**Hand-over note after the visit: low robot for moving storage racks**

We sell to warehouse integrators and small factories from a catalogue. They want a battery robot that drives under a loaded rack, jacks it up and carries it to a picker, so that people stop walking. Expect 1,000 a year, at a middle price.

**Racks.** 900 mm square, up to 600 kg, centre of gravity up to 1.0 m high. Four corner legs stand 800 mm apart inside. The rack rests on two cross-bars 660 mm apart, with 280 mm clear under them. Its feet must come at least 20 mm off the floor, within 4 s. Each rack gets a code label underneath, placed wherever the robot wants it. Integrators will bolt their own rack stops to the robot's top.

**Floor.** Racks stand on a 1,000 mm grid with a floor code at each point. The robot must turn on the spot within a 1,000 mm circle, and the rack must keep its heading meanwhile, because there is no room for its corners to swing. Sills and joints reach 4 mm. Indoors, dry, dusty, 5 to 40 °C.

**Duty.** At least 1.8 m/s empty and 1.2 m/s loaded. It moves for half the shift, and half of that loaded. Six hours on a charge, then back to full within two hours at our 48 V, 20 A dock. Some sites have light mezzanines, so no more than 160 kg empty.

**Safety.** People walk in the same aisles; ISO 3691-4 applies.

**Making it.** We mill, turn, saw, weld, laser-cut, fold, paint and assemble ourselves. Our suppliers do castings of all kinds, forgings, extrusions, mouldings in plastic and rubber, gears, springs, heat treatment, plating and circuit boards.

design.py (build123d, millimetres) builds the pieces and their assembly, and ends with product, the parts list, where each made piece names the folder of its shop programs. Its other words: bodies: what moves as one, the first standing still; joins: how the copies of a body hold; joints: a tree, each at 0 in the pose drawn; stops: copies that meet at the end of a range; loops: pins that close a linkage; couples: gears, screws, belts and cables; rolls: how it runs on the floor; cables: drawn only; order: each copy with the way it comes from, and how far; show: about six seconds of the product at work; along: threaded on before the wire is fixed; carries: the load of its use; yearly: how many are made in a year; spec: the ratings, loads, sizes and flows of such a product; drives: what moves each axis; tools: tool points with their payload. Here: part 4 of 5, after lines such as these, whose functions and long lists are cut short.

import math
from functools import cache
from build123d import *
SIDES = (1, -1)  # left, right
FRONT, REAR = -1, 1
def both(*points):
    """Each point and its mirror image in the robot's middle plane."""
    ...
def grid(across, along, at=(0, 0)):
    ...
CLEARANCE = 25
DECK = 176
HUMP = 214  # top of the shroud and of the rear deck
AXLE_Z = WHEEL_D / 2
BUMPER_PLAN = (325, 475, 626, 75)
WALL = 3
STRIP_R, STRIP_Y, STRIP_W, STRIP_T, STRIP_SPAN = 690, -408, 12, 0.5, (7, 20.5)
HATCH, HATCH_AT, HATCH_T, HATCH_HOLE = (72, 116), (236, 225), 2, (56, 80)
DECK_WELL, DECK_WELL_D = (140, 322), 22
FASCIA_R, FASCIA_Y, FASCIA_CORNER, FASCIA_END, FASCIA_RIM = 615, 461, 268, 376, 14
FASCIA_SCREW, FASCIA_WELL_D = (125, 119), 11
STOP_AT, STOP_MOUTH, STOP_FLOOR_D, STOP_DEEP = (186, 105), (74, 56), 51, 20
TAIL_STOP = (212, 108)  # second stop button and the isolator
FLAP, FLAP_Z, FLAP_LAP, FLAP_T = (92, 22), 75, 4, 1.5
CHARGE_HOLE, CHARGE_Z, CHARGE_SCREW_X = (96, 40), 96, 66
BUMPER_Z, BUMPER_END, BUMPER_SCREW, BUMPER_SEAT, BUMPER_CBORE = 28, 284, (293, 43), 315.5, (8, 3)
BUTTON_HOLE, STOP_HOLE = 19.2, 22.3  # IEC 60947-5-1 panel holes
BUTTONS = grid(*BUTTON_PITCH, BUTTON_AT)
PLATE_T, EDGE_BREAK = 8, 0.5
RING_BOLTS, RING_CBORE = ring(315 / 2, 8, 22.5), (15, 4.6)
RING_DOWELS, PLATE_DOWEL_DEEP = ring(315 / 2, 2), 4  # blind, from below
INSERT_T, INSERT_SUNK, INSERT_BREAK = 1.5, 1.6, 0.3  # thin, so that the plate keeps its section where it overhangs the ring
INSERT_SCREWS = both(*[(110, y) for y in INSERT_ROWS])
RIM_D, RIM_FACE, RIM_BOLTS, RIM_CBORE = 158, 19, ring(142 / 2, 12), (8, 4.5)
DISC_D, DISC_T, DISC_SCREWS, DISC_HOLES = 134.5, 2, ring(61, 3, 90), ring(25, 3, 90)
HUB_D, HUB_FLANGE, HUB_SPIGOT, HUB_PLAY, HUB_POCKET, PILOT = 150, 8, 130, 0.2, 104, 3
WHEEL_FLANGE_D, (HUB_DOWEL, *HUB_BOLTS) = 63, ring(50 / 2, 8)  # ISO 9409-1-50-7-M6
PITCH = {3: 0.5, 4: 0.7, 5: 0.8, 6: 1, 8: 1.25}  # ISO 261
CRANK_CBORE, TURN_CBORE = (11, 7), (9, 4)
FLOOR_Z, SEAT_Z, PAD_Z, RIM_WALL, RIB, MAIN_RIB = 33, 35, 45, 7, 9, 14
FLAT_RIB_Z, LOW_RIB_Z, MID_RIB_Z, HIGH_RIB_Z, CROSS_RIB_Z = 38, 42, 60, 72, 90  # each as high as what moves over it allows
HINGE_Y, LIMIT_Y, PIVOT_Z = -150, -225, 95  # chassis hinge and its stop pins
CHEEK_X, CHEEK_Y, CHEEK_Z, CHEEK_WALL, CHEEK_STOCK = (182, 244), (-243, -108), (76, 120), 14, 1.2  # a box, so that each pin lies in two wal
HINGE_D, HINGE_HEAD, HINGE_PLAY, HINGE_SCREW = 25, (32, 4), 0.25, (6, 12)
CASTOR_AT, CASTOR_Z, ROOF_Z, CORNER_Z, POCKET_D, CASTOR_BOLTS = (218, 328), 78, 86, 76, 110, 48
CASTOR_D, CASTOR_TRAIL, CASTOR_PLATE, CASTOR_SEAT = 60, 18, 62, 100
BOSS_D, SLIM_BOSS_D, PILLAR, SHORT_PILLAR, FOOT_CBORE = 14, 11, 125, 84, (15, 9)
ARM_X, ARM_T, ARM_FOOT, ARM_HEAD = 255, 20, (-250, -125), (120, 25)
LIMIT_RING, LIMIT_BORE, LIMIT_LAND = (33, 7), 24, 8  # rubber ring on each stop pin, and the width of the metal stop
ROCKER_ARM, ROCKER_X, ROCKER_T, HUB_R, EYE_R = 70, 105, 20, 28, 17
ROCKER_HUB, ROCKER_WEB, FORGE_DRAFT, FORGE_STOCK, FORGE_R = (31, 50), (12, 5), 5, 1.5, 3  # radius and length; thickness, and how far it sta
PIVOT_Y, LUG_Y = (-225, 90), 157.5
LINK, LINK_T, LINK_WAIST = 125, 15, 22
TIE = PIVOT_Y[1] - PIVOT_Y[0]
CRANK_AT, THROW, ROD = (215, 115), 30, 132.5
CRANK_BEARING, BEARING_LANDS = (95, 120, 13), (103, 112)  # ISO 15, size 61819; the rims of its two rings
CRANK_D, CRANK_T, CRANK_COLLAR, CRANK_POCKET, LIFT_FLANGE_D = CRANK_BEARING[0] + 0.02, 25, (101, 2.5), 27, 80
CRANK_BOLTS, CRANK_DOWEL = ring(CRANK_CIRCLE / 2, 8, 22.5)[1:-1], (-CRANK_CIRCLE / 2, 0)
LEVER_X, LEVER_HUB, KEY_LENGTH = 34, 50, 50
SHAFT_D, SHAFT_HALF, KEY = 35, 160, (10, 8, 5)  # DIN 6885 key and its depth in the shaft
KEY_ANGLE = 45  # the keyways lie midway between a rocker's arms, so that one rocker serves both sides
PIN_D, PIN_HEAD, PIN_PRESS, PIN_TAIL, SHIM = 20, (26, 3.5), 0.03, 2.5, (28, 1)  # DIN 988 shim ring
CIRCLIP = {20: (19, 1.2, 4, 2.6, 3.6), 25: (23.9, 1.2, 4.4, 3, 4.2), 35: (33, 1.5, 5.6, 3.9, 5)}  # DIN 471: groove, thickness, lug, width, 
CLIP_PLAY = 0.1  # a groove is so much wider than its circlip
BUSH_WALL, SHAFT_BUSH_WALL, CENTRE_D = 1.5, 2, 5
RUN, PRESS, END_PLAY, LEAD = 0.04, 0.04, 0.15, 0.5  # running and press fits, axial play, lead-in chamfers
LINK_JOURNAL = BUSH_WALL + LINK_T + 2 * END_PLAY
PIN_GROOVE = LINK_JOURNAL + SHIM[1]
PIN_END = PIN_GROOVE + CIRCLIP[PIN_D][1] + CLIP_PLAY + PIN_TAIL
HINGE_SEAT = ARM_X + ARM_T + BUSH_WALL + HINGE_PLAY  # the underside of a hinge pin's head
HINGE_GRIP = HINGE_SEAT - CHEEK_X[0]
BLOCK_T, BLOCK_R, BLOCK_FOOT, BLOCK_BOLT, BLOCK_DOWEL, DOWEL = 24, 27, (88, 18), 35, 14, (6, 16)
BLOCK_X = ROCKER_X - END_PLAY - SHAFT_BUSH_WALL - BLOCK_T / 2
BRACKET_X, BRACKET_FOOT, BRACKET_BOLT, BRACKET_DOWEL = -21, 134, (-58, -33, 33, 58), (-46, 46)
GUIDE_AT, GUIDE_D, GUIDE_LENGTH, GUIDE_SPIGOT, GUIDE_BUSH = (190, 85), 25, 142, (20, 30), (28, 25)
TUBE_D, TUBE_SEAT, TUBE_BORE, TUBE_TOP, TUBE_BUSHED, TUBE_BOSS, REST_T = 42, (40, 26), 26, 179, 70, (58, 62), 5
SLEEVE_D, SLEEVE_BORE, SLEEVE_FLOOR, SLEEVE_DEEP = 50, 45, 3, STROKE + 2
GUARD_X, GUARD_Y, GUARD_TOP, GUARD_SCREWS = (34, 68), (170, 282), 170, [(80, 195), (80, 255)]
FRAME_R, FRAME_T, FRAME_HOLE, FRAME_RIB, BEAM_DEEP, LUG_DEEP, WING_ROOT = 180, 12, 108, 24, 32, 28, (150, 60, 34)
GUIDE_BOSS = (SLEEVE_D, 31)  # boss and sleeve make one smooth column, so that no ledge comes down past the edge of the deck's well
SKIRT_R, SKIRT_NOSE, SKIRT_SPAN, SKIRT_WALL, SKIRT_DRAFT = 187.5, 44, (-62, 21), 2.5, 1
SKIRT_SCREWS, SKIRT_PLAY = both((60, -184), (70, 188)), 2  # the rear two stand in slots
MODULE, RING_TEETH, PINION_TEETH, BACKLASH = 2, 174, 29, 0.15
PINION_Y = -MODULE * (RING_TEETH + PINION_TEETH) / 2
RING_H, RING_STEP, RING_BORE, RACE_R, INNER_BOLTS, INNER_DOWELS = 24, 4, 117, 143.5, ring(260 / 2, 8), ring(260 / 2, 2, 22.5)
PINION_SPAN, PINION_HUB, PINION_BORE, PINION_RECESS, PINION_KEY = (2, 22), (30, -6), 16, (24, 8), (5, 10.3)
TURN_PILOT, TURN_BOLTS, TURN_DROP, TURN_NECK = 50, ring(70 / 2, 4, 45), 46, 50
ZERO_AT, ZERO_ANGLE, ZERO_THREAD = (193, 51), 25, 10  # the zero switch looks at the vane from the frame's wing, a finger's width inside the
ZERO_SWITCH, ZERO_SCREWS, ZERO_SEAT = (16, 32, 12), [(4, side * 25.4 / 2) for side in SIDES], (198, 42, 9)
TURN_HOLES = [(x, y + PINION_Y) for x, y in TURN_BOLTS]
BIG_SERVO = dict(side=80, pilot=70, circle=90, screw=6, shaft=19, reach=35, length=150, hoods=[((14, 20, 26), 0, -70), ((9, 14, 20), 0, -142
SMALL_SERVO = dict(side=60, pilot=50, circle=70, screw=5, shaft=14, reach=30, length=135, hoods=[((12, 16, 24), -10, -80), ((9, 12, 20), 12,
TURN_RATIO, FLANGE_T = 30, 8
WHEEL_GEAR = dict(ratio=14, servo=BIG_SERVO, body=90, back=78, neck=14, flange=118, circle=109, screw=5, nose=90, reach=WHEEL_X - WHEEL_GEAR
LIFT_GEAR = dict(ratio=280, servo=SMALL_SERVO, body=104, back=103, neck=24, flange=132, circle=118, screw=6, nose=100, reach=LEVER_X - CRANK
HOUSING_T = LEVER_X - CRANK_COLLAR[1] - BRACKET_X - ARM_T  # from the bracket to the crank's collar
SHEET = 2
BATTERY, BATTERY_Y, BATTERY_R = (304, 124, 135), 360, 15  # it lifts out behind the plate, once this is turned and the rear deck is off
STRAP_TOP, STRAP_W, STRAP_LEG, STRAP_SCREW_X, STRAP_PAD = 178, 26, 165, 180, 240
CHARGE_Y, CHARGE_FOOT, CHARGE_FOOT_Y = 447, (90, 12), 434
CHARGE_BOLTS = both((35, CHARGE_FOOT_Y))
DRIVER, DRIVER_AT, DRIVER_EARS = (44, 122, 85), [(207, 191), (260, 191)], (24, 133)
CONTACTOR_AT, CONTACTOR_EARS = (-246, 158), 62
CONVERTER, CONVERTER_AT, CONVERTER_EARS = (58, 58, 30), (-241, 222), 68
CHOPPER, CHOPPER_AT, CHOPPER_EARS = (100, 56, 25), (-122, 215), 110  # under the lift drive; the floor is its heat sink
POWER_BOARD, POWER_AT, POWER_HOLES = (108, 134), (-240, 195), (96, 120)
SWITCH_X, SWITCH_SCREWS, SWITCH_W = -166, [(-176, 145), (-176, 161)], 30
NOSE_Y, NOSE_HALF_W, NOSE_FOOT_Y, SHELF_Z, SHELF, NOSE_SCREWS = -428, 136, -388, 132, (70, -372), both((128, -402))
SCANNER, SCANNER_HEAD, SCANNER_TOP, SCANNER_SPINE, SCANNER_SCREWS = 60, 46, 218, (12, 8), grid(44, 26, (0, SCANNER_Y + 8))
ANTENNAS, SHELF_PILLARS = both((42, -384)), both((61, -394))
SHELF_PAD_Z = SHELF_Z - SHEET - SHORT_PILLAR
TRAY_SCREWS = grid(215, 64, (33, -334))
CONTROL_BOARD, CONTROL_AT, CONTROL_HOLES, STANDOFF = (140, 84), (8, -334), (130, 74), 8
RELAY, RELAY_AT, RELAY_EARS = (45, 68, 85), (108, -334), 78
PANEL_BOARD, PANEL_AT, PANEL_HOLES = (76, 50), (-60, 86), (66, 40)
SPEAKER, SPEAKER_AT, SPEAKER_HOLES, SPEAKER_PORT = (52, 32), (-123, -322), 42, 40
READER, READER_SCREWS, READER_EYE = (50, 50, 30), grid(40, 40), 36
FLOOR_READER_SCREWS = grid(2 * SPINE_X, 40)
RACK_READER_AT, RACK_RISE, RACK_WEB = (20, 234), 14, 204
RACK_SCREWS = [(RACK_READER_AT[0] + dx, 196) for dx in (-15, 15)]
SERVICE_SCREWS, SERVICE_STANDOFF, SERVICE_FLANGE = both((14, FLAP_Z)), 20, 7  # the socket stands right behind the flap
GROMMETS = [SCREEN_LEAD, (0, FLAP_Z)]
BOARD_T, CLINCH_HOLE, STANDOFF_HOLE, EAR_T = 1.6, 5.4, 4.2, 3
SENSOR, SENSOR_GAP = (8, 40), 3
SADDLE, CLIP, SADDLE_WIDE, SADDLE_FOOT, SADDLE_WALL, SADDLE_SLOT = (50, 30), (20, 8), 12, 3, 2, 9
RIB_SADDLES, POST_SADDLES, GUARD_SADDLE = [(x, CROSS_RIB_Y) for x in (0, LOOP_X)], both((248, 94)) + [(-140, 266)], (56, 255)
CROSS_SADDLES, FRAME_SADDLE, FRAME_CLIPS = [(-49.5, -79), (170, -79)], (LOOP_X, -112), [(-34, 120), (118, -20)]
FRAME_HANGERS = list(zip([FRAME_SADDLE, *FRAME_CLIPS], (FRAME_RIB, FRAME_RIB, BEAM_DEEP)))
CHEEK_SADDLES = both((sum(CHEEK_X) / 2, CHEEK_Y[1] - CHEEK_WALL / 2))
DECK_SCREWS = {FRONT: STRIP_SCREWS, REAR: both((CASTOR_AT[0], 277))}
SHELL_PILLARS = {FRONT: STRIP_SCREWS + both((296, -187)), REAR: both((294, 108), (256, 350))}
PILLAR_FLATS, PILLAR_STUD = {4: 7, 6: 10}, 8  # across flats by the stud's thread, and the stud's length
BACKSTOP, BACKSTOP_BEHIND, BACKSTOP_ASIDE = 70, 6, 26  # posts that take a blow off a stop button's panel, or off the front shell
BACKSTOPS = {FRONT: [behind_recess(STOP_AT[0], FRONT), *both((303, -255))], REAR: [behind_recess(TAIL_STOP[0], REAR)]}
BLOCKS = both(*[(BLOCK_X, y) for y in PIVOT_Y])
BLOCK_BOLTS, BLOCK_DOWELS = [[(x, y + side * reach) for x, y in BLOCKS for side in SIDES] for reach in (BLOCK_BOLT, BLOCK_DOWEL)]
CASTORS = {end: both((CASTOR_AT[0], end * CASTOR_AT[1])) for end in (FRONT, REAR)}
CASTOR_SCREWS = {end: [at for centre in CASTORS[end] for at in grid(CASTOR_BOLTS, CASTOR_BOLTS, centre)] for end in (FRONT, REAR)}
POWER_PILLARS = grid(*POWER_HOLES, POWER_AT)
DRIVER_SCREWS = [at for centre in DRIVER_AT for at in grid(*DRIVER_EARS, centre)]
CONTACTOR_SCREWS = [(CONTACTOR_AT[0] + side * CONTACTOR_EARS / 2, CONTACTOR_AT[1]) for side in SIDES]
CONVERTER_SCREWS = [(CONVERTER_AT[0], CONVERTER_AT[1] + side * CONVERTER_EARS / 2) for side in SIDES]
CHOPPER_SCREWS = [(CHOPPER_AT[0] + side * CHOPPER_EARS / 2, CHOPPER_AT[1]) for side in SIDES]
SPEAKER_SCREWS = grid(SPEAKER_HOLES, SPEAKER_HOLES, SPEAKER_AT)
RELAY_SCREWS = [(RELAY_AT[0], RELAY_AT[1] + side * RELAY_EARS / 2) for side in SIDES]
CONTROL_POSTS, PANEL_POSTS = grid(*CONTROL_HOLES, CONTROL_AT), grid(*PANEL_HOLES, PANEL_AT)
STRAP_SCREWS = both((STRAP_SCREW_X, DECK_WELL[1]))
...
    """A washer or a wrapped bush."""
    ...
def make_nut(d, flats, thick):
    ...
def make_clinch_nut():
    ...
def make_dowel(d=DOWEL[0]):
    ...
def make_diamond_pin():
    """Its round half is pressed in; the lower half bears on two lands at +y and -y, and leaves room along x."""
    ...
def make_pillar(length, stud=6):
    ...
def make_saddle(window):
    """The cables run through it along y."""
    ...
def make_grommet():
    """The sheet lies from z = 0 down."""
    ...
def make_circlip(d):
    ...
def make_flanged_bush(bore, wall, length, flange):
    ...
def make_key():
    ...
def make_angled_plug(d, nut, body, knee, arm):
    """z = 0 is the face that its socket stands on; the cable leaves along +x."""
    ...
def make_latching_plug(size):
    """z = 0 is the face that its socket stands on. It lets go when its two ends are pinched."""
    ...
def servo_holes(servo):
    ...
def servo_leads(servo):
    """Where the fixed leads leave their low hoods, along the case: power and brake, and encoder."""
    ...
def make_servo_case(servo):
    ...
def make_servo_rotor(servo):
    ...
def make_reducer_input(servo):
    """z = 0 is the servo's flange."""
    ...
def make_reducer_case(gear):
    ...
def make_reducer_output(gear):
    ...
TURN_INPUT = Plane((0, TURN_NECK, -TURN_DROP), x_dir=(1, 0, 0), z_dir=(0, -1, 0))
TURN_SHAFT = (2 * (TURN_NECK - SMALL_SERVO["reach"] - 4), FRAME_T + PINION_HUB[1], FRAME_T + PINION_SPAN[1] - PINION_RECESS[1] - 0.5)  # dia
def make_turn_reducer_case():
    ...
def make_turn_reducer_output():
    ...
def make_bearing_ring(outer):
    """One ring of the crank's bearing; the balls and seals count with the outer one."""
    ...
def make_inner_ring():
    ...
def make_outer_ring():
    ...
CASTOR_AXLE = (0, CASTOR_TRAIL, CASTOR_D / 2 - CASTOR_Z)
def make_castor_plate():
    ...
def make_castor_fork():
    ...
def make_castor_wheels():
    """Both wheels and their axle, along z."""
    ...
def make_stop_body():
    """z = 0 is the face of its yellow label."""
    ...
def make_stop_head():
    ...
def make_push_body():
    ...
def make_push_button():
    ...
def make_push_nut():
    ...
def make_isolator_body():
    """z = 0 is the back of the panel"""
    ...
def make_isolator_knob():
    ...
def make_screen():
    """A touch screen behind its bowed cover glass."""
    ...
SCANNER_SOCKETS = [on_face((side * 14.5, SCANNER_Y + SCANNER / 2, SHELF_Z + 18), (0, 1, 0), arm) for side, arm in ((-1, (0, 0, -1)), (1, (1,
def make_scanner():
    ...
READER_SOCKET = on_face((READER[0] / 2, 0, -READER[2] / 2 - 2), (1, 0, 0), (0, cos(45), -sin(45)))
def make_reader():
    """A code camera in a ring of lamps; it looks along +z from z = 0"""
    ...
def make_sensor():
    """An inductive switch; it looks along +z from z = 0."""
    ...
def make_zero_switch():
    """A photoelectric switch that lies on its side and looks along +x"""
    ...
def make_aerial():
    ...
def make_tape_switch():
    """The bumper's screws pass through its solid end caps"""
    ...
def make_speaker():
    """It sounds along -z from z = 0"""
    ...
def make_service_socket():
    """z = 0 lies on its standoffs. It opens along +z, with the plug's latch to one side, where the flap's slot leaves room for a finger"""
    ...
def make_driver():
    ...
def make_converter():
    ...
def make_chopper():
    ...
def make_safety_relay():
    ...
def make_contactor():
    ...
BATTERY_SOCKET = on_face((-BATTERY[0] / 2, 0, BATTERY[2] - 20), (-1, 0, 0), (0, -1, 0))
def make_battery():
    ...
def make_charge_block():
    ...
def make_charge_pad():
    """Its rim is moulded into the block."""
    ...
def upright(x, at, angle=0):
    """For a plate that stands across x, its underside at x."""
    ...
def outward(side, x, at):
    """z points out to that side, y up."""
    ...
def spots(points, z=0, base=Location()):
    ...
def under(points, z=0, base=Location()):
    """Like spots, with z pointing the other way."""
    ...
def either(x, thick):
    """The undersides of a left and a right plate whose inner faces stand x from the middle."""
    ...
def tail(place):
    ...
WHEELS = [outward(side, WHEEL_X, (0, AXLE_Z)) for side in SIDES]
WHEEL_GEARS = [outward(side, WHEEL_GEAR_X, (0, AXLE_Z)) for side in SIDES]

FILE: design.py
WHEEL_SERVOS = [place * Pos(0, 0, -WHEEL_GEAR["back"]) * Rot(0, 0, turn) for place, turn in zip(WHEEL_GEARS, (180, 0))]
HINGE_PINS = [outward(side, HINGE_SEAT, (y, PIVOT_Z)) for y in (HINGE_Y, LIMIT_Y) for side in SIDES]
CASTOR_PLACES = spots(CASTORS[FRONT] + CASTORS[REAR], CASTOR_Z)

LIFT_GEAR_AT = upright(BRACKET_X, CRANK_AT)
LIFT_SERVO = LIFT_GEAR_AT * Pos(0, 0, -LIFT_GEAR["back"]) * Rot(0, 0, 90)
CRANK = upright(LEVER_X - CRANK_T, CRANK_AT, CRANK_ANGLE)
HOUSING = LIFT_GEAR_AT * Pos(0, 0, ARM_T)
BEARING = HOUSING * Pos(0, 0, HOUSING_T - CRANK_BEARING[2])
SHAFTS = [upright(0, (y, PIVOT_Z), ROCKER_ANGLE - KEY_ANGLE) for y in PIVOT_Y]
ROCKERS = [shaft * Rot(0, turn, 0) * Pos(0, 0, ROCKER_X) for shaft in SHAFTS for turn in (0, 180)]
LEVER = SHAFTS[1] * Pos(0, 0, LEVER_X) * Rot(0, 0, KEY_ANGLE)
SHIFTS = (-TIE, 0)  # front, rear
BAR_OFF = END_PLAY + BUSH_WALL  # from a rocker's face to the bar beside it
TIPS, TOPS = [[(y + shift, z) for shift in SHIFTS] for y, z in (TIP, TOP)]
LUGS = [(LUG_Y + shift, FRAME_Z - LUG_DEEP) for shift in SHIFTS]
ROCKER_PIN_PLACES = [outward(side, ROCKER_X + ROCKER_T, at) for at in TIPS for side in SIDES]
LUG_PIN_PLACES = [outward(side, ROCKER_X + ROCKER_T, at) for at in LUGS for side in SIDES]
TIE_PIN_PLACES = [outward(-side, -ROCKER_X, at) for at in TOPS for side in SIDES]
ROD_PIN_PLACES = [outward(1, LEVER_X, at) for at in (TOP, CRANK_PIN)]
LINK_PINS = ROCKER_PIN_PLACES + LUG_PIN_PLACES + TIE_PIN_PLACES + ROD_PIN_PLACES
KEY_SEAT = Plane((0, SHAFT_D / 2 - KEY[2], 0), x_dir=(0, 0, 1), z_dir=(0, 1, 0)).location

FRAME = Pos(0, 0, FRAME_Z)
PLATE = Pos(0, 0, PLATE_Z)
TURN_GEAR = FRAME * Pos(0, PINION_Y, -FRAME_T)
TURN_SERVO = TURN_GEAR * TURN_INPUT.location
PINION = FRAME * Pos(0, PINION_Y) * Rot(0, 0, 90)
ZERO = FRAME * Pos(*ZERO_AT) * Rot(0, 0, ZERO_ANGLE)
READERS = [Pos(0, 0, HIGH_RIB_Z + SHEET) * Rot(180, 0, 0) * Rot(0, 0, 90), FRAME * Pos(*RACK_READER_AT, RACK_RISE) * Rot(0, 0, 180)]
SENSORS = [upright(-ROCKER_X - ROCKER_T - PIN_END - SENSOR_GAP, at) for at in LIFT_ENDS]
SENSOR_SEATS = [upright(SWITCH_X, at) for at in LIFT_ENDS]
SERVOS = [*[(place, BIG_SERVO) for place in WHEEL_SERVOS], (LIFT_SERVO, SMALL_SERVO), (TURN_SERVO, SMALL_SERVO)]
DRIVERS = spots(DRIVER_AT, SEAT_Z)
BATTERY_AT = Pos(0, BATTERY_Y, FLOOR_Z)

STOPS = [on_fascia(*STOP_AT, STOP_DEEP).location, tail(on_fascia(*both(TAIL_STOP)[1], STOP_DEEP).location)]
STOP_FACES = [place * Pos(0, 0, STOP_LABEL[1]) for place in STOPS]
ISOLATOR = tail(on_fascia(*TAIL_STOP, STOP_DEEP + WALL).location)
PUSHES = [on_fascia(x, z, 0.5).location for x, z in BUTTONS]
NOSE_BACK = Plane((0, NOSE_Y, 0), x_dir=(-1, 0, 0), z_dir=(0, 1, 0)).location  # x runs to the right, y up
NOSE_FRONT = facing(NOSE_Y).location
POWER = Pos(*POWER_AT, PAD_Z + PILLAR)
CONTROL = Pos(*CONTROL_AT, PAD_Z + STANDOFF)
PANEL = NOSE_BACK * Pos(-PANEL_AT[0], PANEL_AT[1], STANDOFF)
LONG_PILLARS = spots(SHELL_PILLARS[FRONT][:2] + SHELL_PILLARS[FRONT][4:] + SHELL_PILLARS[REAR][:2] + POST_SADDLES, PAD_Z) + spots(DECK_SCREWS[REAR], ROOF_Z)
SHORT_PILLARS = spots(SHELL_PILLARS[FRONT][2:4] + SHELL_PILLARS[REAR][2:], ROOF_Z) + spots(SHELF_PILLARS, SHELF_PAD_Z)
SADDLES = [*spots(RIB_SADDLES, CROSS_RIB_Z), *spots(CHEEK_SADDLES, CHEEK_Z[1]), *spots(POST_SADDLES[:2], PAD_Z + PILLAR),
           *[place * Rot(0, 0, 90) for place in spots(CROSS_SADDLES, HIGH_RIB_Z) + spots(POST_SADDLES[2:], PAD_Z + PILLAR) + spots([GUARD_SADDLE], GUARD_TOP)]]
HANGERS = [FRAME * Pos(x, y, -deep) * Rot(180, 0, 0) for (x, y), deep in FRAME_HANGERS]  # a saddle and two clips under the frame
SERVICE = NOSE_FRONT * Pos(0, 0, SERVICE_STANDOFF - SHEET)
STRIPS = [Pos(0, STRIP_Y + STRIP_R, DECK) * Rot(0, 0, side * sum(STRIP_SPAN) / 2) * Pos(0, -STRIP_R) for side in SIDES]

MOTOR_LEADS, ENCODER_LEADS = [[place * servo_leads(servo)[k] for place, servo in SERVOS] for k in (0, 1)]
DRIVER_PLUGS = {(k, name): place * Pos(0, y, DRIVER[2]) for k, place in enumerate(DRIVERS, 1) for name, (_, y) in DRIVER_SOCKETS.items()}
SENSOR_PLUGS = [place * READER_SOCKET for place in READERS] + SCANNER_SOCKETS

if __name__ == "__main__":
    cap, button = make_cap_screw, make_button_screw
    pin, arm, rocker, link, tie, block = make_link_pin(), make_drive_arm(), make_rocker(), make_lift_link(), make_tie_rod(), make_pivot_block()
    hub, rim, tyre, disc, bumper, hatch, strip = make_wheel_hub(), make_wheel_rim(), make_tyre(), make_wheel_disc(), make_bumper(), make_hatch(), make_deck_strip()
    assembly = Compound(children=[
        Location() * make_rear_chassis(),  # Rear chassis-1
        Location() * make_front_chassis(),  # Front chassis-1
        *[place * make_dowel() for place in spots(ROUND_DOWELS, PAD_Z - DOWEL[1] / 2)],  # Dowel
        *[place * Rot(0, 0, 90) * make_diamond_pin() for place in under(DIAMOND_DOWELS, PAD_Z + DOWEL[1] / 2)],  # Diamond dowel
        *[place * cap(8, 25) for place in under(FOOT_BOLTS[FRONT] + FOOT_BOLTS[REAR], CLEARANCE + FOOT_CBORE[1])],  # Foot bolt
        *[upright(x, (0, AXLE_Z)) * arm for x in either(ARM_X, ARM_T)],  # Drive arm
        *[outward(side, ARM_X + ARM_T, (HINGE_Y, PIVOT_Z)) * make_flanged_bush(HINGE_D, BUSH_WALL, 21.5, 35) for side in SIDES],  # Hinge bush
        *[place * make_hinge_pin() for place in HINGE_PINS],  # Hinge pin
        *[place * Pos(0, 0, -HINGE_GRIP - CIRCLIP[HINGE_D][1] - CLIP_PLAY / 2) * make_circlip(HINGE_D) for place in HINGE_PINS],  # Hinge circlip
        *[place * make_set_screw(*HINGE_SCREW) for place in spots(HINGE_SCREWS, PIVOT_Z + (HINGE_D - RUN) / 2 + HINGE_SCREW[1])],  # Hinge screw
        *[place * Pos(0, 0, -LIMIT_RING[1]) * make_limit_ring() for place in HINGE_PINS[2:]],  # Limit ring
        *[place * make_castor_plate() for place in CASTOR_PLACES],  # Castor plate
        *[place * make_castor_fork() for place in CASTOR_PLACES],  # Castor fork
        *[place * Pos(CASTOR_AXLE) * Rot(0, 90, 0) * make_castor_wheels() for place in CASTOR_PLACES],  # Castor wheels
        *[place * cap(6, 14) for place in spots(CASTOR_SCREWS[FRONT] + CASTOR_SCREWS[REAR], ROOF_Z)],  # Castor screw

        *[place * make_reducer_case(WHEEL_GEAR) for place in WHEEL_GEARS],  # Wheel reducer
        *[place * make_reducer_output(WHEEL_GEAR) for place in WHEEL_GEARS],  # Wheel reducer output
        *[place * make_reducer_input(BIG_SERVO) for place in WHEEL_SERVOS],  # Wheel reducer input
        *[place * cap(5, 20) for gear in WHEEL_GEARS for place in spots(reducer_holes(WHEEL_GEAR), 0, gear)],  # Wheel reducer screw
        *[place * make_servo_case(BIG_SERVO) for place in WHEEL_SERVOS],  # Wheel servo
        *[place * make_servo_rotor(BIG_SERVO) for place in WHEEL_SERVOS],  # Wheel rotor
        *[place * cap(6, 20) for servo in WHEEL_SERVOS for place in under(servo_holes(BIG_SERVO), -SERVO_FLANGE, servo)],  # Wheel servo screw
        *[place * Pos(*at, -DOWEL[1] / 2) * make_diamond_pin() for place, at in zip([*WHEELS, CRANK], (HUB_DOWEL, HUB_DOWEL, CRANK_DOWEL))],  # Flange dowel
        *[place * hub for place in WHEELS],  # Wheel hub
        *[place * cap(6, 20) for wheel in WHEELS for place in spots(HUB_BOLTS, HUB_FLANGE, wheel)],  # Hub screw
        *[place * rim for place in WHEELS],  # Wheel rim
        *[place * tyre for place in WHEELS],  # Tyre
        *[place * cap(4, 16) for wheel in WHEELS for place in spots(RIM_BOLTS, RIM_FACE - RIM_CBORE[1], wheel)],  # Rim screw
        *[place * Pos(0, 0, RIM_FACE - DISC_T) * disc for place in WHEELS],  # Wheel disc
        *[place * make_sunk_screw(3, 8, *SMALL_SUNK_HEAD) for wheel in WHEELS for place in spots(DISC_SCREWS, RIM_FACE - 0.25, wheel)],  # Disc screw

        *[upright(x - BLOCK_T / 2, (y, PIVOT_Z)) * block for x, y in BLOCKS],  # Pivot block
        *[outward(side, BLOCK_X + BLOCK_T / 2, (y, PIVOT_Z)) * make_flanged_bush(SHAFT_D, SHAFT_BUSH_WALL, 26, 47) for y in PIVOT_Y for side in SIDES],  # Shaft bush
        *[place * cap(8, 30) for place in spots(BLOCK_BOLTS, PAD_Z + BLOCK_FOOT[1])],  # Block bolt
        SHAFTS[0] * make_front_shaft(),  # Front shaft-1
        SHAFTS[1] * make_rear_shaft(),  # Rear shaft-1
        *[place * rocker for place in ROCKERS],  # Rocker
        *[shaft * Pos(0, 0, side * (ROCKER_X + KEY_LENGTH / 2)) * KEY_SEAT * make_key() for shaft in SHAFTS for side in SIDES],  # Rocker key
        *[outward(side, ROCKER_X + ROCKER_HUB[1] + CLIP_PLAY, (y, PIVOT_Z)) * make_circlip(SHAFT_D) for y in PIVOT_Y for side in SIDES],  # Shaft circlip
        LEVER * make_drive_lever(),  # Drive lever-1
        *[SHAFTS[1] * Rot(0, 0, turn) * Pos(0, 0, LEVER_X - KEY_LENGTH / 2) * KEY_SEAT * make_key() for turn in (0, 180)],  # Lever key
        LEVER * LEVER_SCREW.location * Pos(0, 0, (SHAFT_D - RUN) / 2 + 10) * make_set_screw(8, 10),  # Set screw-1
        *[upright(x, at, LINK_ANGLE) * link for at in TIPS for x in either(ROCKER_X + ROCKER_T + BAR_OFF, LINK_T)],  # Lift link
        *[upright(x, TOPS[0]) * tie for x in either(ROCKER_X - BAR_OFF - LINK_T, LINK_T)],  # Tie rod
        upright(LEVER_X + BAR_OFF, TOP, ROD_ANGLE) * make_drive_rod(),  # Drive rod-1
        *[place * Pos(0, 0, -ROCKER_T) * Rot(180, 0, 0) * pin for place in LINK_PINS],  # Link pin
        *[place * Pos(0, 0, BAR_OFF) * Rot(180, 0, 0) * make_flanged_bush(PIN_D, BUSH_WALL, 16.5, 30) for place in LINK_PINS],  # Link bush
        *[place * Pos(0, 0, LINK_JOURNAL) * make_ring(PIN_D, *SHIM) for place in LINK_PINS],  # Link shim
        *[place * Pos(0, 0, PIN_GROOVE + CLIP_PLAY / 2) * make_circlip(PIN_D) for place in LINK_PINS],  # Link circlip
        LIFT_GEAR_AT * make_lift_bracket(),  # Lift bracket-1
        LIFT_GEAR_AT * make_reducer_case(LIFT_GEAR),  # Lift reducer-1
        CRANK * Pos(0, 0, -LIFT_GEAR["reach"]) * make_reducer_output(LIFT_GEAR),  # Lift reducer output-1
        HOUSING * make_crank_housing(),  # Crank housing-1
        *[place * cap(6, 40) for place in under(reducer_holes(LIFT_GEAR), -FLANGE_T, LIFT_GEAR_AT)],  # Lift reducer screw
        *[place * make_reducer_input(SMALL_SERVO) for place in (LIFT_SERVO,)],  # Lift reducer input
        *[place * make_servo_case(SMALL_SERVO) for place in (LIFT_SERVO, TURN_SERVO)],  # Small servo
        *[place * make_servo_rotor(SMALL_SERVO) for place in (LIFT_SERVO, TURN_SERVO)],  # Small rotor
        *[place * cap(5, 20) for servo in (LIFT_SERVO, TURN_SERVO) for place in under(servo_holes(SMALL_SERVO), -SERVO_FLANGE, servo)],  # Small servo screw
        CRANK * make_crank(),  # Crank-1
        BEARING * make_bearing_ring(outer=True),  # Crank bearing-1
        BEARING * make_bearing_ring(outer=False),  # Crank bearing race-1
        *[place * cap(6, 30) for place in spots(CRANK_BOLTS, CRANK_T - CRANK_CBORE[1], CRANK)],  # Crank screw
        Location() * make_crank_guard(),  # Crank guard-1
        *[place * cap(4, 10) for place in spots(GUARD_SCREWS, PAD_Z + SHEET)],  # Guard screw
        *[place * make_guide_tube() for place in spots(both(GUIDE_AT), TUBE_BOSS[1])],  # Guide tube
        *[place * make_ring(GUIDE_D, *GUIDE_BUSH) for z in (TUBE_BUSHED, GUIDE_BUSH[1] + 1) for place in spots(both(GUIDE_AT), TUBE_TOP - z)],  # Guide bush
        *[place * make_rest_pad() for place in spots(both(GUIDE_AT), TUBE_TOP)],  # Rest pad

        FRAME * make_lift_frame(),  # Lift frame-1
        *[place * make_guide_sleeve() for place in spots(both(GUIDE_AT), -GUIDE_BOSS[1], FRAME)],  # Guide sleeve
        *[place * make_guide_rod() for place in spots(both(GUIDE_AT), -GUIDE_BOSS[1] - SLEEVE_FLOOR, FRAME)],  # Guide rod
        *[place * make_ring(*GUIDE_WASHER) for place in spots(both(GUIDE_AT), 0, FRAME)],  # Guide washer
        *[place * cap(8, 25) for place in spots(both(GUIDE_AT), GUIDE_WASHER[2], FRAME)],  # Guide bolt
        TURN_GEAR * make_turn_reducer_case(),  # Turn reducer-1
        TURN_GEAR * Rot(0, 0, 90) * make_turn_reducer_output(),  # Turn reducer output-1
        TURN_SERVO * make_reducer_input(SMALL_SERVO),  # Turn reducer input-1
        *[place * cap(5, 16) for place in spots(TURN_HOLES, -TURN_CBORE[1], FRAME)],  # Turn reducer screw
        PINION * make_pinion(),  # Pinion-1
        PINION * Pos(0, 0, PINION_SPAN[1] - PINION_RECESS[1]) * make_ring(5.3, 20, 1.2),  # Pinion washer-1
        PINION * Pos(0, 0, PINION_SPAN[1] - PINION_RECESS[1] + 1.2) * cap(5, 12),  # Pinion screw-1
        *[place * make_dowel() for place in spots(INNER_DOWELS, -DOWEL[1] / 2, FRAME) + spots(RING_DOWELS, RING_H + PLATE_DOWEL_DEEP - DOWEL[1], FRAME)],  # Ring dowel
        FRAME * make_inner_ring(),  # Inner ring-1
        FRAME * make_outer_ring(),  # Toothed ring-1
        *[place * cap(8, 25) for place in spots(INNER_BOLTS, RING_H - RING_STEP - 9, FRAME)],  # Ring bolt
        FRAME * make_skirt(),  # Skirt-1
        *[place * button(4, 12) for place in spots(SKIRT_SCREWS, SKIRT_WALL, FRAME)],  # Skirt screw
        FRAME * make_rack_reader_bracket(),  # Rack reader bracket-1
        *[place * cap(4, 10) for place in spots(RACK_SCREWS, SHEET, FRAME)],  # Frame screw
        ZERO * make_zero_switch(),  # Zero switch-1
        *[place * cap(3, 20) for place in spots(ZERO_SCREWS, ZERO_SWITCH[2], ZERO)],  # Zero switch screw
        PLATE * make_top_plate(),  # Top plate-1
        *[place * button(8, 16) for place in spots(RING_BOLTS, -RING_CBORE[1], PLATE)],  # Plate bolt
        PLATE * Pos(0, 0, -INSERT_SUNK) * make_plate_insert(),  # Plate insert-1
        *[place * make_sunk_screw(3, 8, *SMALL_SUNK_HEAD) for place in spots(INSERT_SCREWS, INSERT_T - INSERT_SUNK - 0.25, PLATE)],  # Insert screw
        PLATE * Pos(0, 0, -INSERT_SUNK) * make_window_pane(),  # Window pane-1
        PLATE * Pos(0, 0, -PLATE_T) * make_index_vane(),  # Index vane-1

        Pos(0, 0, HIGH_RIB_Z) * make_floor_reader_plate(),  # Floor reader plate-1
        *[place * make_reader() for place in READERS],  # Code reader
        *[place * button(3, 6) for reader in READERS for place in spots(READER_SCREWS, SHEET, reader)],  # Reader screw
        Location() * make_lift_switch_bracket(),  # Lift switch bracket-1
        *[place * make_sensor() for place in SENSORS],  # Inductive switch
        *[place * Pos(0, 0, z) * make_nut(8, 13, 4) for place in SENSOR_SEATS for z in (0, -SHEET - 4)],  # Switch nut
        *[place * make_driver() for place in DRIVERS],  # Servo driver
        Pos(*CONTACTOR_AT, FLOOR_Z) * make_contactor(),  # Contactor-1
        Pos(*CONVERTER_AT, FLOOR_Z) * make_converter(),  # Converter-1
        Pos(*CHOPPER_AT, FLOOR_Z) * make_chopper(),  # Brake chopper-1
        *[place * cap(4, 10) for place in spots(DRIVER_SCREWS, SEAT_Z + EAR_T) + spots(CONTACTOR_SCREWS + CONVERTER_SCREWS + SPEAKER_SCREWS + CHOPPER_SCREWS, FLOOR_Z + EAR_T)],  # Unit screw
        *[place * cap(4, 10) for places, z in ((FLOOR_READER_SCREWS, HIGH_RIB_Z), (SWITCH_SCREWS, FLOOR_Z), (STRAP_SCREWS, ROOF_Z), (TRAY_SCREWS + NOSE_SCREWS, PAD_Z)) for place in spots(places, z + SHEET)],  # Bracket screw
        *[place * make_pillar(PILLAR) for place in LONG_PILLARS],  # Long pillar
        *[place * make_pillar(SHORT_PILLAR) for place in SHORT_PILLARS],  # Short pillar
        *[place * make_pillar(BACKSTOP) for place in spots(BACKSTOPS[FRONT] + BACKSTOPS[REAR], PAD_Z)],  # Backstop
        *[place * make_pillar(PILLAR, 4) for place in spots(POWER_PILLARS, PAD_Z)],  # Board pillar
        *[place * make_saddle(SADDLE) for place in SADDLES + HANGERS[:1]],  # Cable saddle
        *[place * make_saddle(CLIP) for place in HANGERS[1:]],  # Cable clip
        *[place * Pos(0, 0, SADDLE_FOOT) * button(4, 8) for place in SADDLES + HANGERS],  # Saddle screw
        POWER * make_power_board(),  # Power board-1
        *[place * button(4, 8) for place in spots(grid(*POWER_HOLES), BOARD_T, POWER)],  # Power board screw
        BATTERY_AT * make_battery(),  # Battery-1
        Location() * make_battery_strap(),  # Battery strap-1

        Pos(0, DECK_WELL[1], STRAP_TOP - SHEET) * make_battery_pad(),  # Battery pad-1
        Location() * make_charge_block(),  # Charge block-1
        *[tail(facing(5 - FASCIA_Y).location) * Pos(x, CHARGE_Z) * make_charge_pad() for x in (CHARGE_PAD[2], -CHARGE_PAD[2])],  # Charge pad
        *[place * make_sunk_screw(5, 20, *SUNK_HEAD[5]) for place in under(CHARGE_BOLTS, CLEARANCE)],  # Charge block screw
        Pos(*SPEAKER_AT, FLOOR_Z) * make_speaker(),  # Loudspeaker-1
        Location() * make_control_tray(),  # Control tray-1
        Location() * make_nose_bracket(),  # Nose bracket-1
        *[place * make_grommet() for place in spots(GROMMETS, 0, NOSE_FRONT)],  # Grommet
        *[place * cap(4, 8) for place in spots(SHELF_PILLARS, SHELF_Z)],  # Shelf screw
        *[place * make_clinch_nut() for place in under(RELAY_SCREWS, PAD_Z) + spots(both(FASCIA_SCREW), SHEET, NOSE_BACK) + under(both(DECK_WELL), STRAP_TOP - SHEET) + under([GUARD_SADDLE], GUARD_TOP - SHEET)],  # Clinch nut
        *[place * make_ring(3, STANDOFF_HOLE, STANDOFF) for place in spots(CONTROL_POSTS, PAD_Z) + spots(grid(*PANEL_HOLES), -STANDOFF, PANEL)],  # Standoff
        CONTROL * make_control_board(),  # Control board-1
        PANEL * make_panel_board(),  # Panel board-1
        *[place * button(3, 6) for place in spots(grid(*CONTROL_HOLES), BOARD_T, CONTROL) + spots(grid(*PANEL_HOLES), BOARD_T, PANEL)],  # Board screw
        Pos(*RELAY_AT, PAD_Z + SHEET) * make_safety_relay(),  # Safety relay-1
        *[place * cap(4, 8) for place in spots(RELAY_SCREWS, PAD_Z + SHEET + EAR_T)],  # Relay screw
        Location() * make_scanner(),  # Scanner-1
        *[place * cap(4, 8) for place in under(SCANNER_SCREWS, SHELF_Z - SHEET)],  # Scanner screw
        *[place * make_aerial() for place in spots(ANTENNAS, SHELF_Z)],  # Aerial
        *[place * make_nut(6, 10, 3) for place in under(ANTENNAS, SHELF_Z - SHEET)],  # Aerial nut
        *[place * make_ring(3, STANDOFF_HOLE, SERVICE_STANDOFF) for place in spots(SERVICE_SCREWS, -SHEET, NOSE_FRONT)],  # Socket standoff
        SERVICE * Pos(0, FLAP_Z) * make_service_socket(),  # Service socket-1
        *[place * button(3, 12) for place in spots(SERVICE_SCREWS, SERVICE_FLANGE, SERVICE)],  # Socket screw
        *[place * make_latching_plug(POWER_PLUG) for (_, name), place in DRIVER_PLUGS.items() if DRIVER_SOCKETS[name][0] == POWER_PLUG],  # Power plug
        *[place * make_latching_plug(DRIVER_PLUG) for (_, name), place in DRIVER_PLUGS.items() if DRIVER_SOCKETS[name][0] == DRIVER_PLUG],  # Driver plug
        *[place * make_angled_plug(**SIGNAL_PLUG) for place in SENSOR_PLUGS],  # Signal plug
        BATTERY_AT * BATTERY_SOCKET * make_angled_plug(**BATTERY_PLUG),  # Battery plug-1

        *[Rot(0, 0, turn) * make_tape_switch() for turn in (0, 180)],  # Tape switch
        *[Rot(0, 0, turn) * bumper for turn in (0, 180)],  # Bumper
        *[bumper_screw(side, end, BUMPER_PLAN[0] - BUMPER_CBORE[1]).location * button(4, 12) for end in (FRONT, REAR) for side in SIDES],  # Bumper screw
        Location() * make_front_shell(),  # Front shell-1
        Location() * make_rear_shell(),  # Rear shell-1
        *[place * make_sunk_screw(4, 10, *SUNK_HEAD[4]) for place in spots(SHELL_PILLARS[FRONT][4:] + SHELL_PILLARS[REAR], DECK - WALL)],  # Shell screw
        Location() * make_screen(),  # Screen-1
        Location() * make_fascia(),  # Fascia-1
        Rot(0, 0, 180) * make_tail_panel(),  # Tail panel-1
        *[place * cap(4, 10) for place in spots(both(FASCIA_SCREW), WALL, NOSE_FRONT) + spots(both((CHARGE_SCREW_X, CHARGE_Z)), WALL, tail(facing(-CHARGE_Y).location))],  # Panel screw
        Location() * make_flap(),  # Flap-1
        *[place * make_ring(STOP_HOLE, *STOP_LABEL) for place in STOPS],  # Stop label
        *[place * make_stop_body() for place in STOP_FACES],  # Stop button
        *[place * make_stop_head() for place in STOP_FACES],  # Stop head
        *[place * make_nut(22, 26, 5) for place in [*[stop * Pos(0, 0, -WALL - 5) for stop in STOPS], ISOLATOR * Pos(0, 0, WALL)]],  # Panel nut
        ISOLATOR * make_isolator_body(),  # Isolator-1
        ISOLATOR * make_isolator_knob(),  # Isolator knob-1
        *[place * make_push_body() for place in PUSHES],  # Push switch
        *[place * make_push_button() for place in PUSHES],  # Push button
        *[place * Pos(0, 0, 2 - WALL) * make_push_nut() for place in PUSHES],  # Push nut
        Location() * make_front_deck(),  # Front deck-1
        Location() * make_rear_deck(),  # Rear deck-1
        *[place * make_sunk_screw(4, 12, *SUNK_HEAD[4]) for place in spots(DECK_SCREWS[FRONT], DECK) + spots(DECK_SCREWS[REAR], HUMP)],  # Deck screw
        *[place * cap(4, 10) for place in spots(both(DECK_WELL), STRAP_TOP + WALL)],  # Well screw
        *[place * strip for place in STRIPS],  # Deck strip
        *[place * hatch for place in spots(both(HATCH_AT), HUMP)],  # Hatch
    ])


# ======== The product

STEEL, ALLOY, BLACK, ORANGE, CHARCOAL = "structural steel S355", "aluminium 6061-T6", "blackened steel", "#fb8238 plastic", "#3c3c3e plastic"
SHEET_STEEL, SHEET_ALUMINIUM, LINED = "steel DC01", "aluminium 5052-H32", "mild steel strip with sintered bronze and PTFE lining"
MADE = {  # material and finish
    "Rear chassis": ("aluminium A356", "#68686a paint"), "Front chassis": ("aluminium A356", "#68686a paint"), "Lift frame": ("aluminium A356", "black paint"),
    "Drive arm": (ALLOY, "black anodised aluminium"), "Hinge pin": ("case-hardening steel 16MnCr5", BLACK), "Limit ring": ("rubber NBR", "black rubber"),
    "Wheel hub": (ALLOY, "aluminium"), "Wheel rim": ("cast iron", "#88888a paint"), "Tyre": ("TPU", "#333335 rubber"), "Wheel disc": (SHEET_ALUMINIUM, "#88888a paint"),
    "Pivot block": (STEEL, BLACK), "Lift bracket": (ALLOY, "black anodised aluminium"), "Front shaft": ("steel C45", BLACK), "Rear shaft": ("steel C45", BLACK), "Rocker": ("steel C45", BLACK),
    "Drive lever": ("steel C45", BLACK), "Lift link": (STEEL, BLACK), "Tie rod": (STEEL, BLACK), "Drive rod": (STEEL, BLACK), "Link pin": ("case-hardening steel 16MnCr5", BLACK),
    "Crank": ("steel C45", BLACK), "Guide rod": ("hardened shaft steel", BLACK), "Guide tube": (STEEL, BLACK), "Rest pad": ("rubber NBR", "black rubber"),
    "Pinion": ("alloy steel 42CrMo4", BLACK), "Skirt": ("ABS", "black plastic"), "Top plate": (STEEL, "#cfcfcf paint"), "Plate insert": (STEEL, "#cfcfcf paint"), "Window pane": ("acrylic", "black plastic"),
    "Index vane": ("rubber EPDM", "#58585a rubber"), "Rack reader bracket": (SHEET_STEEL, "black paint"), "Crank housing": (STEEL, BLACK),
    "Lift switch bracket": (SHEET_STEEL, "zinc steel"), "Floor reader plate": (SHEET_STEEL, "zinc steel"), "Nose bracket": (SHEET_STEEL, "zinc steel"),
    "Control tray": (SHEET_ALUMINIUM, "aluminium"), "Battery strap": (SHEET_STEEL, "zinc steel"), "Battery pad": ("foam", "black foam"),
    "Power board": ("FR4", "green plastic"), "Control board": ("FR4", "green plastic"), "Panel board": ("FR4", "green plastic"),
    "Front shell": ("PC-ABS", ORANGE), "Rear shell": ("PC-ABS", ORANGE), "Front deck": ("ABS", "black plastic"), "Rear deck": ("ABS", "black plastic"), "Hatch": ("ABS", "black plastic"),
    "Deck strip": ("PC", ORANGE), "Fascia": ("PC-ABS", CHARCOAL), "Tail panel": ("PC-ABS", CHARCOAL), "Flap": ("TPE", "#3c3c3e rubber"), "Bumper": ("rubber EPDM", "#2c2c2e rubber"),
    "Crank guard": (SHEET_STEEL, "black paint"), "Guide sleeve": (ALLOY, "black paint")}
SCREWS = {  # all screws come with a locking patch on the thread, and the headed ones from M5 up are of class 10.9
    "ISO4762 M8x25": ["Foot bolt", "Ring bolt", "Guide bolt"], "ISO4762 M8x30": ["Block bolt"], "ISO4762 M6x14": ["Castor screw"], "ISO4762 M6x30": ["Crank screw"],
    "ISO4762 M6x20": ["Wheel servo screw", "Hub screw"], "ISO4762 M6x40": ["Lift reducer screw"], "ISO4762 M5x20": ["Wheel reducer screw", "Small servo screw"], "ISO4762 M5x16": ["Turn reducer screw"],
    "ISO4762 M5x12": ["Pinion screw"], "ISO4762 M4x16": ["Rim screw"], "ISO4762 M4x10": ["Frame screw", "Unit screw", "Bracket screw", "Guard screw", "Panel screw", "Well screw"],
    "ISO4762 M4x8": ["Relay screw", "Scanner screw", "Shelf screw"], "ISO4762 M3x20": ["Zero switch screw"], "ISO7380 M8x16": ["Plate bolt"], "ISO7380 M4x12": ["Bumper screw", "Skirt screw"],
    "ISO7380 M4x8": ["Power board screw", "Saddle screw"], "ISO7380 M3x12": ["Socket screw"], "ISO7380 M3x6": ["Reader screw", "Board screw"], "ISO10642 M5x20": ["Charge block screw"],
    "ISO10642 M4x12": ["Deck screw"], "ISO10642 M4x10": ["Shell screw"], "ISO4026 M8x10": ["Set screw"], "ISO4026 M6x12": ["Hinge screw"],
    "ISO2338 6x16": ["Dowel", "Ring dowel"], "ISO4035 M8x1": ["Switch nut"], "ISO4035 M6": ["Aerial nut"]}


def xyz(place, *at):
    return [round(size, 3) for size in (place * Pos(*at)).position]


def way(place, *along):
    return [round(size, 5) for size in (place * Pos(*(along or (0, 0, 1)))).position - place.position]


def thread(male, d, place, start, end, pitch=None):
    return {"male": male, "d": d, "pitch": pitch or PITCH[d], "from": xyz(place, 0, 0, start), "to": xyz(place, 0, 0, end)}


def tapped_in(d, points, start, end, base=Location()):
    return [thread(False, d, place, start, end) for place in spots(points, 0, base)]


def socket_thread(d, place=Location(), male=True):
    return thread(male, d, place, SOCKET, SOCKET - PLUG_GRIP - male, 1)


def bought(name, material, finish, grams, *threads):
    return {"bought": name, "material": material, "finish": finish, "grams": grams, **({"threads": list(threads)} if threads else {})}


def seat_threads(servo, base):
    return tapped_in(servo["screw"], servo_holes(servo), 0, 12, base)


WHEEL_SERVO = "servo motor 80 flange, 48 V 750 W, 2.4 N m, 3000 rpm, 24 V brake of 0.7 N m, 17-bit encoder, fixed leads"
SMALL_SERVO_NAME = "servo motor 60 flange, 48 V 400 W, 1.27 N m, 3000 rpm, 24 V brake, 17-bit encoder, fixed leads"
WHEEL_REDUCER = f"planetary wheel reducer {WHEEL_GEAR['ratio']}:1, 100 N m peak, taper roller output bearings 6 kN, lip seal"
LIFT_REDUCER = f"planetary reducer {LIFT_GEAR['ratio']}:1, three stages, flange output, 450 N m peak, output bearings 5 kN radial"
TURN_REDUCER = f"right-angle planetary reducer {TURN_RATIO}:1, 70 N m peak, keyed shaft"
SLEWING_RING = f"four-point ball slewing ring 234 x 352 x 24, {RING_TEETH} teeth of module {MODULE}, sealed, hardened races, two reamed dowel holes in each ring"
BALL_BEARING = "deep groove ball bearing 61819-2RS, 95 x 120 x 13, 17.6 kN static"
CASTOR = f"low twin-wheel swivel castor {CASTOR_D}, polyurethane, ball race, plate 62 x 62, 300 kg"
STOP = "emergency stop button 22 mm, low 30 mm head, one-piece body, twist release, 2 NC"
PUSH = "panel push button 19 mm, short body, momentary, flush, 5 A, lit 24 V"
ISOLATOR_NAME = "two-pole battery isolator switch 60 V, 100 A and 30 A, 22 mm panel hole"
CHARGE = "charging contact block, two poles, 60 V 30 A"
BOUGHT = {
    "Wheel servo": bought(WHEEL_SERVO, "aluminium", "black paint", 2400), "Wheel rotor": bought(WHEEL_SERVO, "steel", "steel", 700),
    "Small servo": bought(SMALL_SERVO_NAME, "aluminium", "black paint", 1300), "Small rotor": bought(SMALL_SERVO_NAME, "steel", "steel", 380),
    "Wheel reducer": bought(WHEEL_REDUCER, "steel", BLACK, 2100, *seat_threads(BIG_SERVO, Pos(0, 0, -WHEEL_GEAR["back"]))),
    "Wheel reducer output": bought(WHEEL_REDUCER, "steel", "steel", 1100, *tapped_in(6, HUB_BOLTS, WHEEL_GEAR["reach"], WHEEL_GEAR["reach"] - 14)),
    "Wheel reducer input": bought(WHEEL_REDUCER, "steel", "steel", 130),
    "Lift reducer": bought(LIFT_REDUCER, "steel", BLACK, 4200, *seat_threads(SMALL_SERVO, Pos(0, 0, -LIFT_GEAR["back"]))),
    "Lift reducer output": bought(LIFT_REDUCER, "steel", "steel", 1300, *tapped_in(6, CRANK_BOLTS, LIFT_GEAR["reach"], LIFT_GEAR["reach"] - 14)),
    "Lift reducer input": bought(LIFT_REDUCER, "steel", "steel", 90),
    "Turn reducer": bought(TURN_REDUCER, "aluminium", "black paint", 1200, *seat_threads(SMALL_SERVO, TURN_INPUT.location), *tapped_in(5, TURN_BOLTS, 0, -11)),
    "Turn reducer output": bought(TURN_REDUCER, "steel", "steel", 480, *tapped_in(5, [(0, 0)], TURN_SHAFT[2], TURN_SHAFT[2] - 13)),
    "Turn reducer input": bought(TURN_REDUCER, "steel", "steel", 90),
    "Crank bearing": bought(BALL_BEARING, "bearing steel 100Cr6", "bright steel", 190), "Crank bearing race": bought(BALL_BEARING, "bearing steel 100Cr6", "bright steel", 115),
    "Inner ring": bought(SLEWING_RING, "alloy steel 42CrMo4", BLACK, 3200),
    "Toothed ring": bought(SLEWING_RING, "alloy steel 42CrMo4", BLACK, 4600, *tapped_in(8, RING_BOLTS, RING_H, RING_STEP)),
    "Castor plate": bought(CASTOR, "steel", "zinc steel", 210, *tapped_in(6, grid(CASTOR_BOLTS, CASTOR_BOLTS), 0, -CASTOR_PLATE_T)),
    "Castor fork": bought(CASTOR, "steel", "zinc steel", 230), "Castor wheels": bought(CASTOR, "polyurethane on steel", "#333335 rubber", 420),
    "Hinge bush": bought("flanged composite bush 25 x 28 x 21.5, flange 35", LINED, "tin-plated steel", 24),
    "Link bush": bought("flanged composite bush 20 x 23 x 16.5, flange 30", LINED, "tin-plated steel", 15.8),
    "Shaft bush": bought("flanged composite bush 35 x 39 x 26, flange 47", LINED, "tin-plated steel", 53.4),
    "Guide bush": bought("wrapped composite bush 25 x 28 x 25", LINED, "tin-plated steel", 23.4),
    "Link circlip": bought("shaft circlip DIN 471 20 x 1.2, groove 19 x 1.3", "spring steel", "blackened spring steel", 1.3) | {"flexible": True},
    "Hinge circlip": bought("shaft circlip DIN 471 25 x 1.2, groove 23.9 x 1.3", "spring steel", "blackened spring steel", 1.9) | {"flexible": True},
    "Link shim": bought("shim ring DIN 988 20 x 28 x 1", "steel", "bright steel", 2.4),
    "Shaft circlip": bought("shaft circlip DIN 471 35 x 1.5, groove 33 x 1.6", "spring steel", "blackened spring steel", 4.1) | {"flexible": True},
    **{name: bought("square-ended parallel key DIN6885 B 10 x 8 x 50, steel C45", "steel C45", "bright steel", 31.4) for name in ("Rocker key", "Lever key")},
    **{name: bought("straight diamond locating pin 6 x 16, hardened and ground, shank p6, head 8 long", "steel", BLACK, 2.7) for name in ("Flange dowel", "Diamond dowel")},
    "Guide washer": bought("shaft end washer M8, 25 x 5, hardened", "steel", BLACK, 17),
    "Pinion washer": bought("large or penny washer M5, 20 x 1.2, zinc steel", "steel", "zinc steel", 2.7),
    "Disc screw": bought("countersunk screw DIN 965 M3x8, hexalobular", "steel", BLACK, 0.5, thread(True, 3, Location(), -1.5, -8)),
    "Insert screw": bought("countersunk screw DIN 965 M3x8, hexalobular", "steel", "zinc steel", 0.5, thread(True, 3, Location(), -1.5, -8)),
    "Clinch nut": {"bought": "CLINCH M4"}, "Standoff": {"bought": "STANDOFF M3x8"}, "Socket standoff": {"bought": "STANDOFF M3x20"},
    **{name: bought(f"male-female hexagon standoff {length} long, {PILLAR_FLATS[stud]} across flats, stud M{stud} x {PILLAR_STUD}, tapped M4, steel", "steel", "zinc steel",
                    round(0.0068 * PILLAR_FLATS[stud] ** 2 * length), thread(True, stud, Location(), 0, -PILLAR_STUD), thread(False, 4, Location(), length, length - 10))
       for name, length, stud in (("Long pillar", PILLAR, 6), ("Short pillar", SHORT_PILLAR, 6), ("Backstop", BACKSTOP, 6), ("Board pillar", PILLAR, 4))},
    "Cable saddle": bought("screw-mount cable saddle, window 50 x 30, slotted top", "PA6", "black plastic", 5),
    "Cable clip": bought("screw-mount cable saddle, window 20 x 8, slotted top", "PA6", "black plastic", 2),
    "Grommet": bought("rubber grommet for a 12 mm hole, 12 x 8, 2 mm panel", "rubber", "black rubber", 0.95) | {"flexible": True},
    "Battery": bought("LiFePO4 battery pack 48 V 24 Ah, 60 A, 120 A for 3 s, charge 24 A, with BMS, wake input, thermistors and 100 A fuse, metal case", "steel", "black paint", 11000,
                      socket_thread(BATTERY_PLUG["d"], BATTERY_SOCKET)),
    "Servo driver": bought("twin-axis servo driver 48 V, 2 x 20 A, 60 A peak, CANopen, quick-stop inputs for two ramps, safe torque off, encoder and brake outputs", "aluminium", "black anodised aluminium", 620),
    "Contactor": bought("DC contactor 60 V 100 A, coil 24 V, mirror contact", "PA6", "black plastic", 190),
    "Converter": bought("DC-DC converter 48 V to 24 V, 5 A, potted", "aluminium", "aluminium", 170),
    "Brake chopper": bought("brake chopper 48 V with its 1.5 ohm resistor, on at 56 V, 2 kW for 2 s, 100 W on a heat sink, fused, thermal cut-out, fixed leads", "aluminium", "aluminium", 330),
    "Safety relay": bought("configurable safety relay 24 V, PL d: six two-channel inputs, two speed inputs, monitored reset, field-select and timed outputs", "PA6", "yellow plastic", 260),
    "Charge block": bought(CHARGE, "PA6", "black plastic", 260, *tapped_in(5, CHARGE_BOLTS, FLOOR_Z, FLOOR_Z + 15), *tapped_in(4, both((CHARGE_SCREW_X, CHARGE_Z)), 0, -10, tail(facing(-CHARGE_Y).location))),
    "Charge pad": bought(CHARGE, "copper", "copper", 55),
    "Scanner": bought("safety laser scanner 24 V 3 W, 270 degrees, switchable field sets, 60 x 60 x 86", "PC", "black plastic", 170, *[socket_thread(12, place) for place in SCANNER_SOCKETS],
                      *tapped_in(4, SCANNER_SCREWS, SHELF_Z, SHELF_Z + 8)),
    "Code reader": bought("code reader camera 24 V 4 W with ring light, 50 x 50 x 30", "aluminium", "black paint", 130, socket_thread(12, READER_SOCKET), *tapped_in(3, READER_SCREWS, 0, -7)),
    "Inductive switch": bought("inductive proximity switch M8 x 40, 24 V PNP, range 6", "stainless steel", "stainless steel", 15, thread(True, 8, Location(), -0.5, 0.5 - SENSOR[1], 1)),
    "Zero switch": bought("diffuse photoelectric switch 16 x 32 x 12, 24 V PNP, background suppression at 90", "PC", "black plastic", 14),
    "Aerial": bought("Wi-Fi stub aerial 2.4 and 5 GHz, M6 stud", "ABS", "black plastic", 8, thread(True, 6, Location(), 0, -9)),
    "Loudspeaker": bought("sealed alarm loudspeaker 52 mm, 8 ohm 3 W", "ABS", "black plastic", 90),
    "Service socket": bought("panel RJ45 socket with a two-hole flange", "PVC", "black plastic", 14),
    "Screen": bought("touch screen 3.4 inch with cover glass 92 x 46, 5 V 1 W", "glass", CHARCOAL, 55),
    "Tape switch": bought("pressure tape switch 800 long with eyelet end caps, closes at 3 N, four wires, 24 V", "PVC", "black plastic", 60),
    "Stop button": bought(STOP, "PA6", "yellow plastic", 22, thread(True, 22, Location(), -0.5, -14, 1.5)), "Stop head": bought(STOP, "PA6", "#c8323c plastic", 9),
    "Stop label": bought("yellow backing disc 50 for 22 mm stop buttons", "PVC", "#f0e000 plastic", 2),
    "Panel nut": bought("panel nut M22 x 1.5", "PA6", "black plastic", 2, thread(False, 22, Location(), 0, 5, 1.5)),
    "Isolator": bought(ISOLATOR_NAME, "PA6", "black plastic", 85, thread(True, 22, Location(), 0.5, 11, 1.5)), "Isolator knob": bought(ISOLATOR_NAME, "PA6", "red plastic", 4),
    "Push switch": bought(PUSH, "stainless steel 304", "black paint", 21.6, thread(True, PUSH_BARREL, Location(), 0, -16, 1)), "Push button": bought(PUSH, "stainless steel 304", "#48484a paint", 3.6),
    "Push nut": bought(PUSH, "nickel brass", "nickel", 4.2, thread(False, PUSH_BARREL, Location(), -2, -5, 1)),
    "Power plug": bought("keyed latching power plug, 45 A, 90 A for 3 s", "PA6", "black plastic", 22),
    "Driver plug": bought("keyed latching signal plug, 10 poles", "PA6", "black plastic", 5),
    "Signal plug": bought("keyed angled round plug M12", "PA6", "black plastic", 24, socket_thread(12, male=False)),
    "Battery plug": bought("keyed angled round plug M32, two poles of 120 A and six for signals", "PA6", "orange plastic", 130, socket_thread(BATTERY_PLUG["d"], male=False))}


def some(name, first=1, last=None):
    """The names of copies, from first to last."""
    return [f"{name}-{k}" for k in range(first, (last or first) + 1)]


def one(*names):
    return [name if name[-1].isdigit() else f"{name}-1" for name in names]


def hinge(name, on, moves, at, axis, **more):
    return {"name": name, "type": "hinge", "on": on, "moves": moves, "at": list(at), "axis": list(axis), **more}


def slide(name, on, moves, at, axis, travel, **more):
    return {"name": name, "type": "slide", "on": on, "moves": moves, "at": list(at), "axis": list(axis), "range": travel, **more}


def put(copies, direction=None, travel=None, **more):
    return {"put": one(copies) if isinstance(copies, str) else copies, **({"from": list(direction), "travel": travel} if direction else {}), **more}


def group(name, steps, direction=None, travel=None, **more):
    return [{"group": name, "steps": steps}, put([f"@{name}"], direction, travel, **more)]


X, Y, Z = (1, 0, 0), (0, 1, 0), (0, 0, 1)
ABOVE, BELOW, AHEAD, BEHIND = Z, (0, 0, -1), (0, -1, 0), Y
HANDS = [(k, side, name, (side, 0, 0), (-side, 0, 0)) for k, (side, name) in enumerate(zip(SIDES, ("left", "right")), 1)]  # copy, side, word, from outside, from inside
CORNERS = [f"{end} {hand}" for end in ("front", "rear") for hand in ("left", "right")]


def dowels(first, last):
    return some("Dowel", first, last) + some("Diamond dowel", first, last)


def pinned(k):
    return one(f"Link pin-{k}", f"Link shim-{k}", f"Link circlip-{k}")


BODIES = {
    "chassis": one("Rear chassis"),
    "bogie": [*one("Front chassis", "Front shell", "Front deck", "Fascia", "Flap", "Screen", "Bumper", "Tape switch", "Nose bracket", "Control tray", "Control board", "Panel board", "Safety relay", "Scanner",
                   "Service socket", "Loudspeaker", "Stop label", "Stop button", "Panel nut"), *some("Backstop", 1, 3), *some("Signal plug", 3, 4), *some("Short pillar", 5, 6),
              *[copy for name in ("Drive arm", "Hinge bush", "Castor plate", "Wheel reducer", "Wheel servo", "Relay screw", "Aerial", "Aerial nut", "Socket screw", "Bumper screw", "Shell screw", "Panel screw",
                                  "Deck strip", "Short pillar", "Grommet", "Shelf screw", "Socket standoff") for copy in some(name, 1, 2)],
              *[copy for name in ("Long pillar", "Clinch nut", "Scanner screw", "Push switch", "Push nut", "Deck screw") for copy in some(name, 1, 4)], *dowels(1, 2),
              *[copy for name in ("Castor screw", "Wheel servo screw", "Standoff", "Board screw") for copy in some(name, 1, 8)],
              *some("Foot bolt", 1, 6), *some("Wheel reducer screw", 1, 16), *some("Unit screw", 13, 16), *some("Bracket screw", 9, 14)],
    **{f"{hand} wheel": [*[f"{name}-{k}" for name in ("Wheel reducer output", "Flange dowel", "Wheel hub", "Wheel rim", "Tyre", "Wheel disc")],
                         *[copy for name, n in (("Hub screw", 7), ("Rim screw", 12), ("Disc screw", 3)) for copy in some(name, n * (k - 1) + 1, n * k)]] for k, _, hand, *_ in HANDS},
    **{f"{hand} rotor": one(f"Wheel rotor-{k}", f"Wheel reducer input-{k}") for k, _, hand, *_ in HANDS},
    **{f"{corner} fork": some("Castor fork", k) for k, corner in enumerate(CORNERS, 1)},
    **{f"{corner} castor": some("Castor wheels", k) for k, corner in enumerate(CORNERS, 1)},
    "frame": [*one("Lift frame", "Turn reducer", "Small servo-2", "Inner ring", "Skirt", "Rack reader bracket", "Zero switch", "Code reader-2", "Signal plug-2", "Cable saddle-11"),
              *[copy for name in ("Guide rod", "Guide sleeve", "Guide washer", "Guide bolt", "Ring dowel", "Cable clip", "Frame screw", "Zero switch screw") for copy in some(name, 1, 2)],
              *[copy for name in ("Turn reducer screw", "Skirt screw") for copy in some(name, 1, 4)],
              *[copy for name in ("Small servo screw", "Reader screw", "Link pin", "Link shim", "Link circlip") for copy in some(name, 5, 8)], *some("Ring bolt", 1, 8), *some("Saddle screw", 11, 13)],
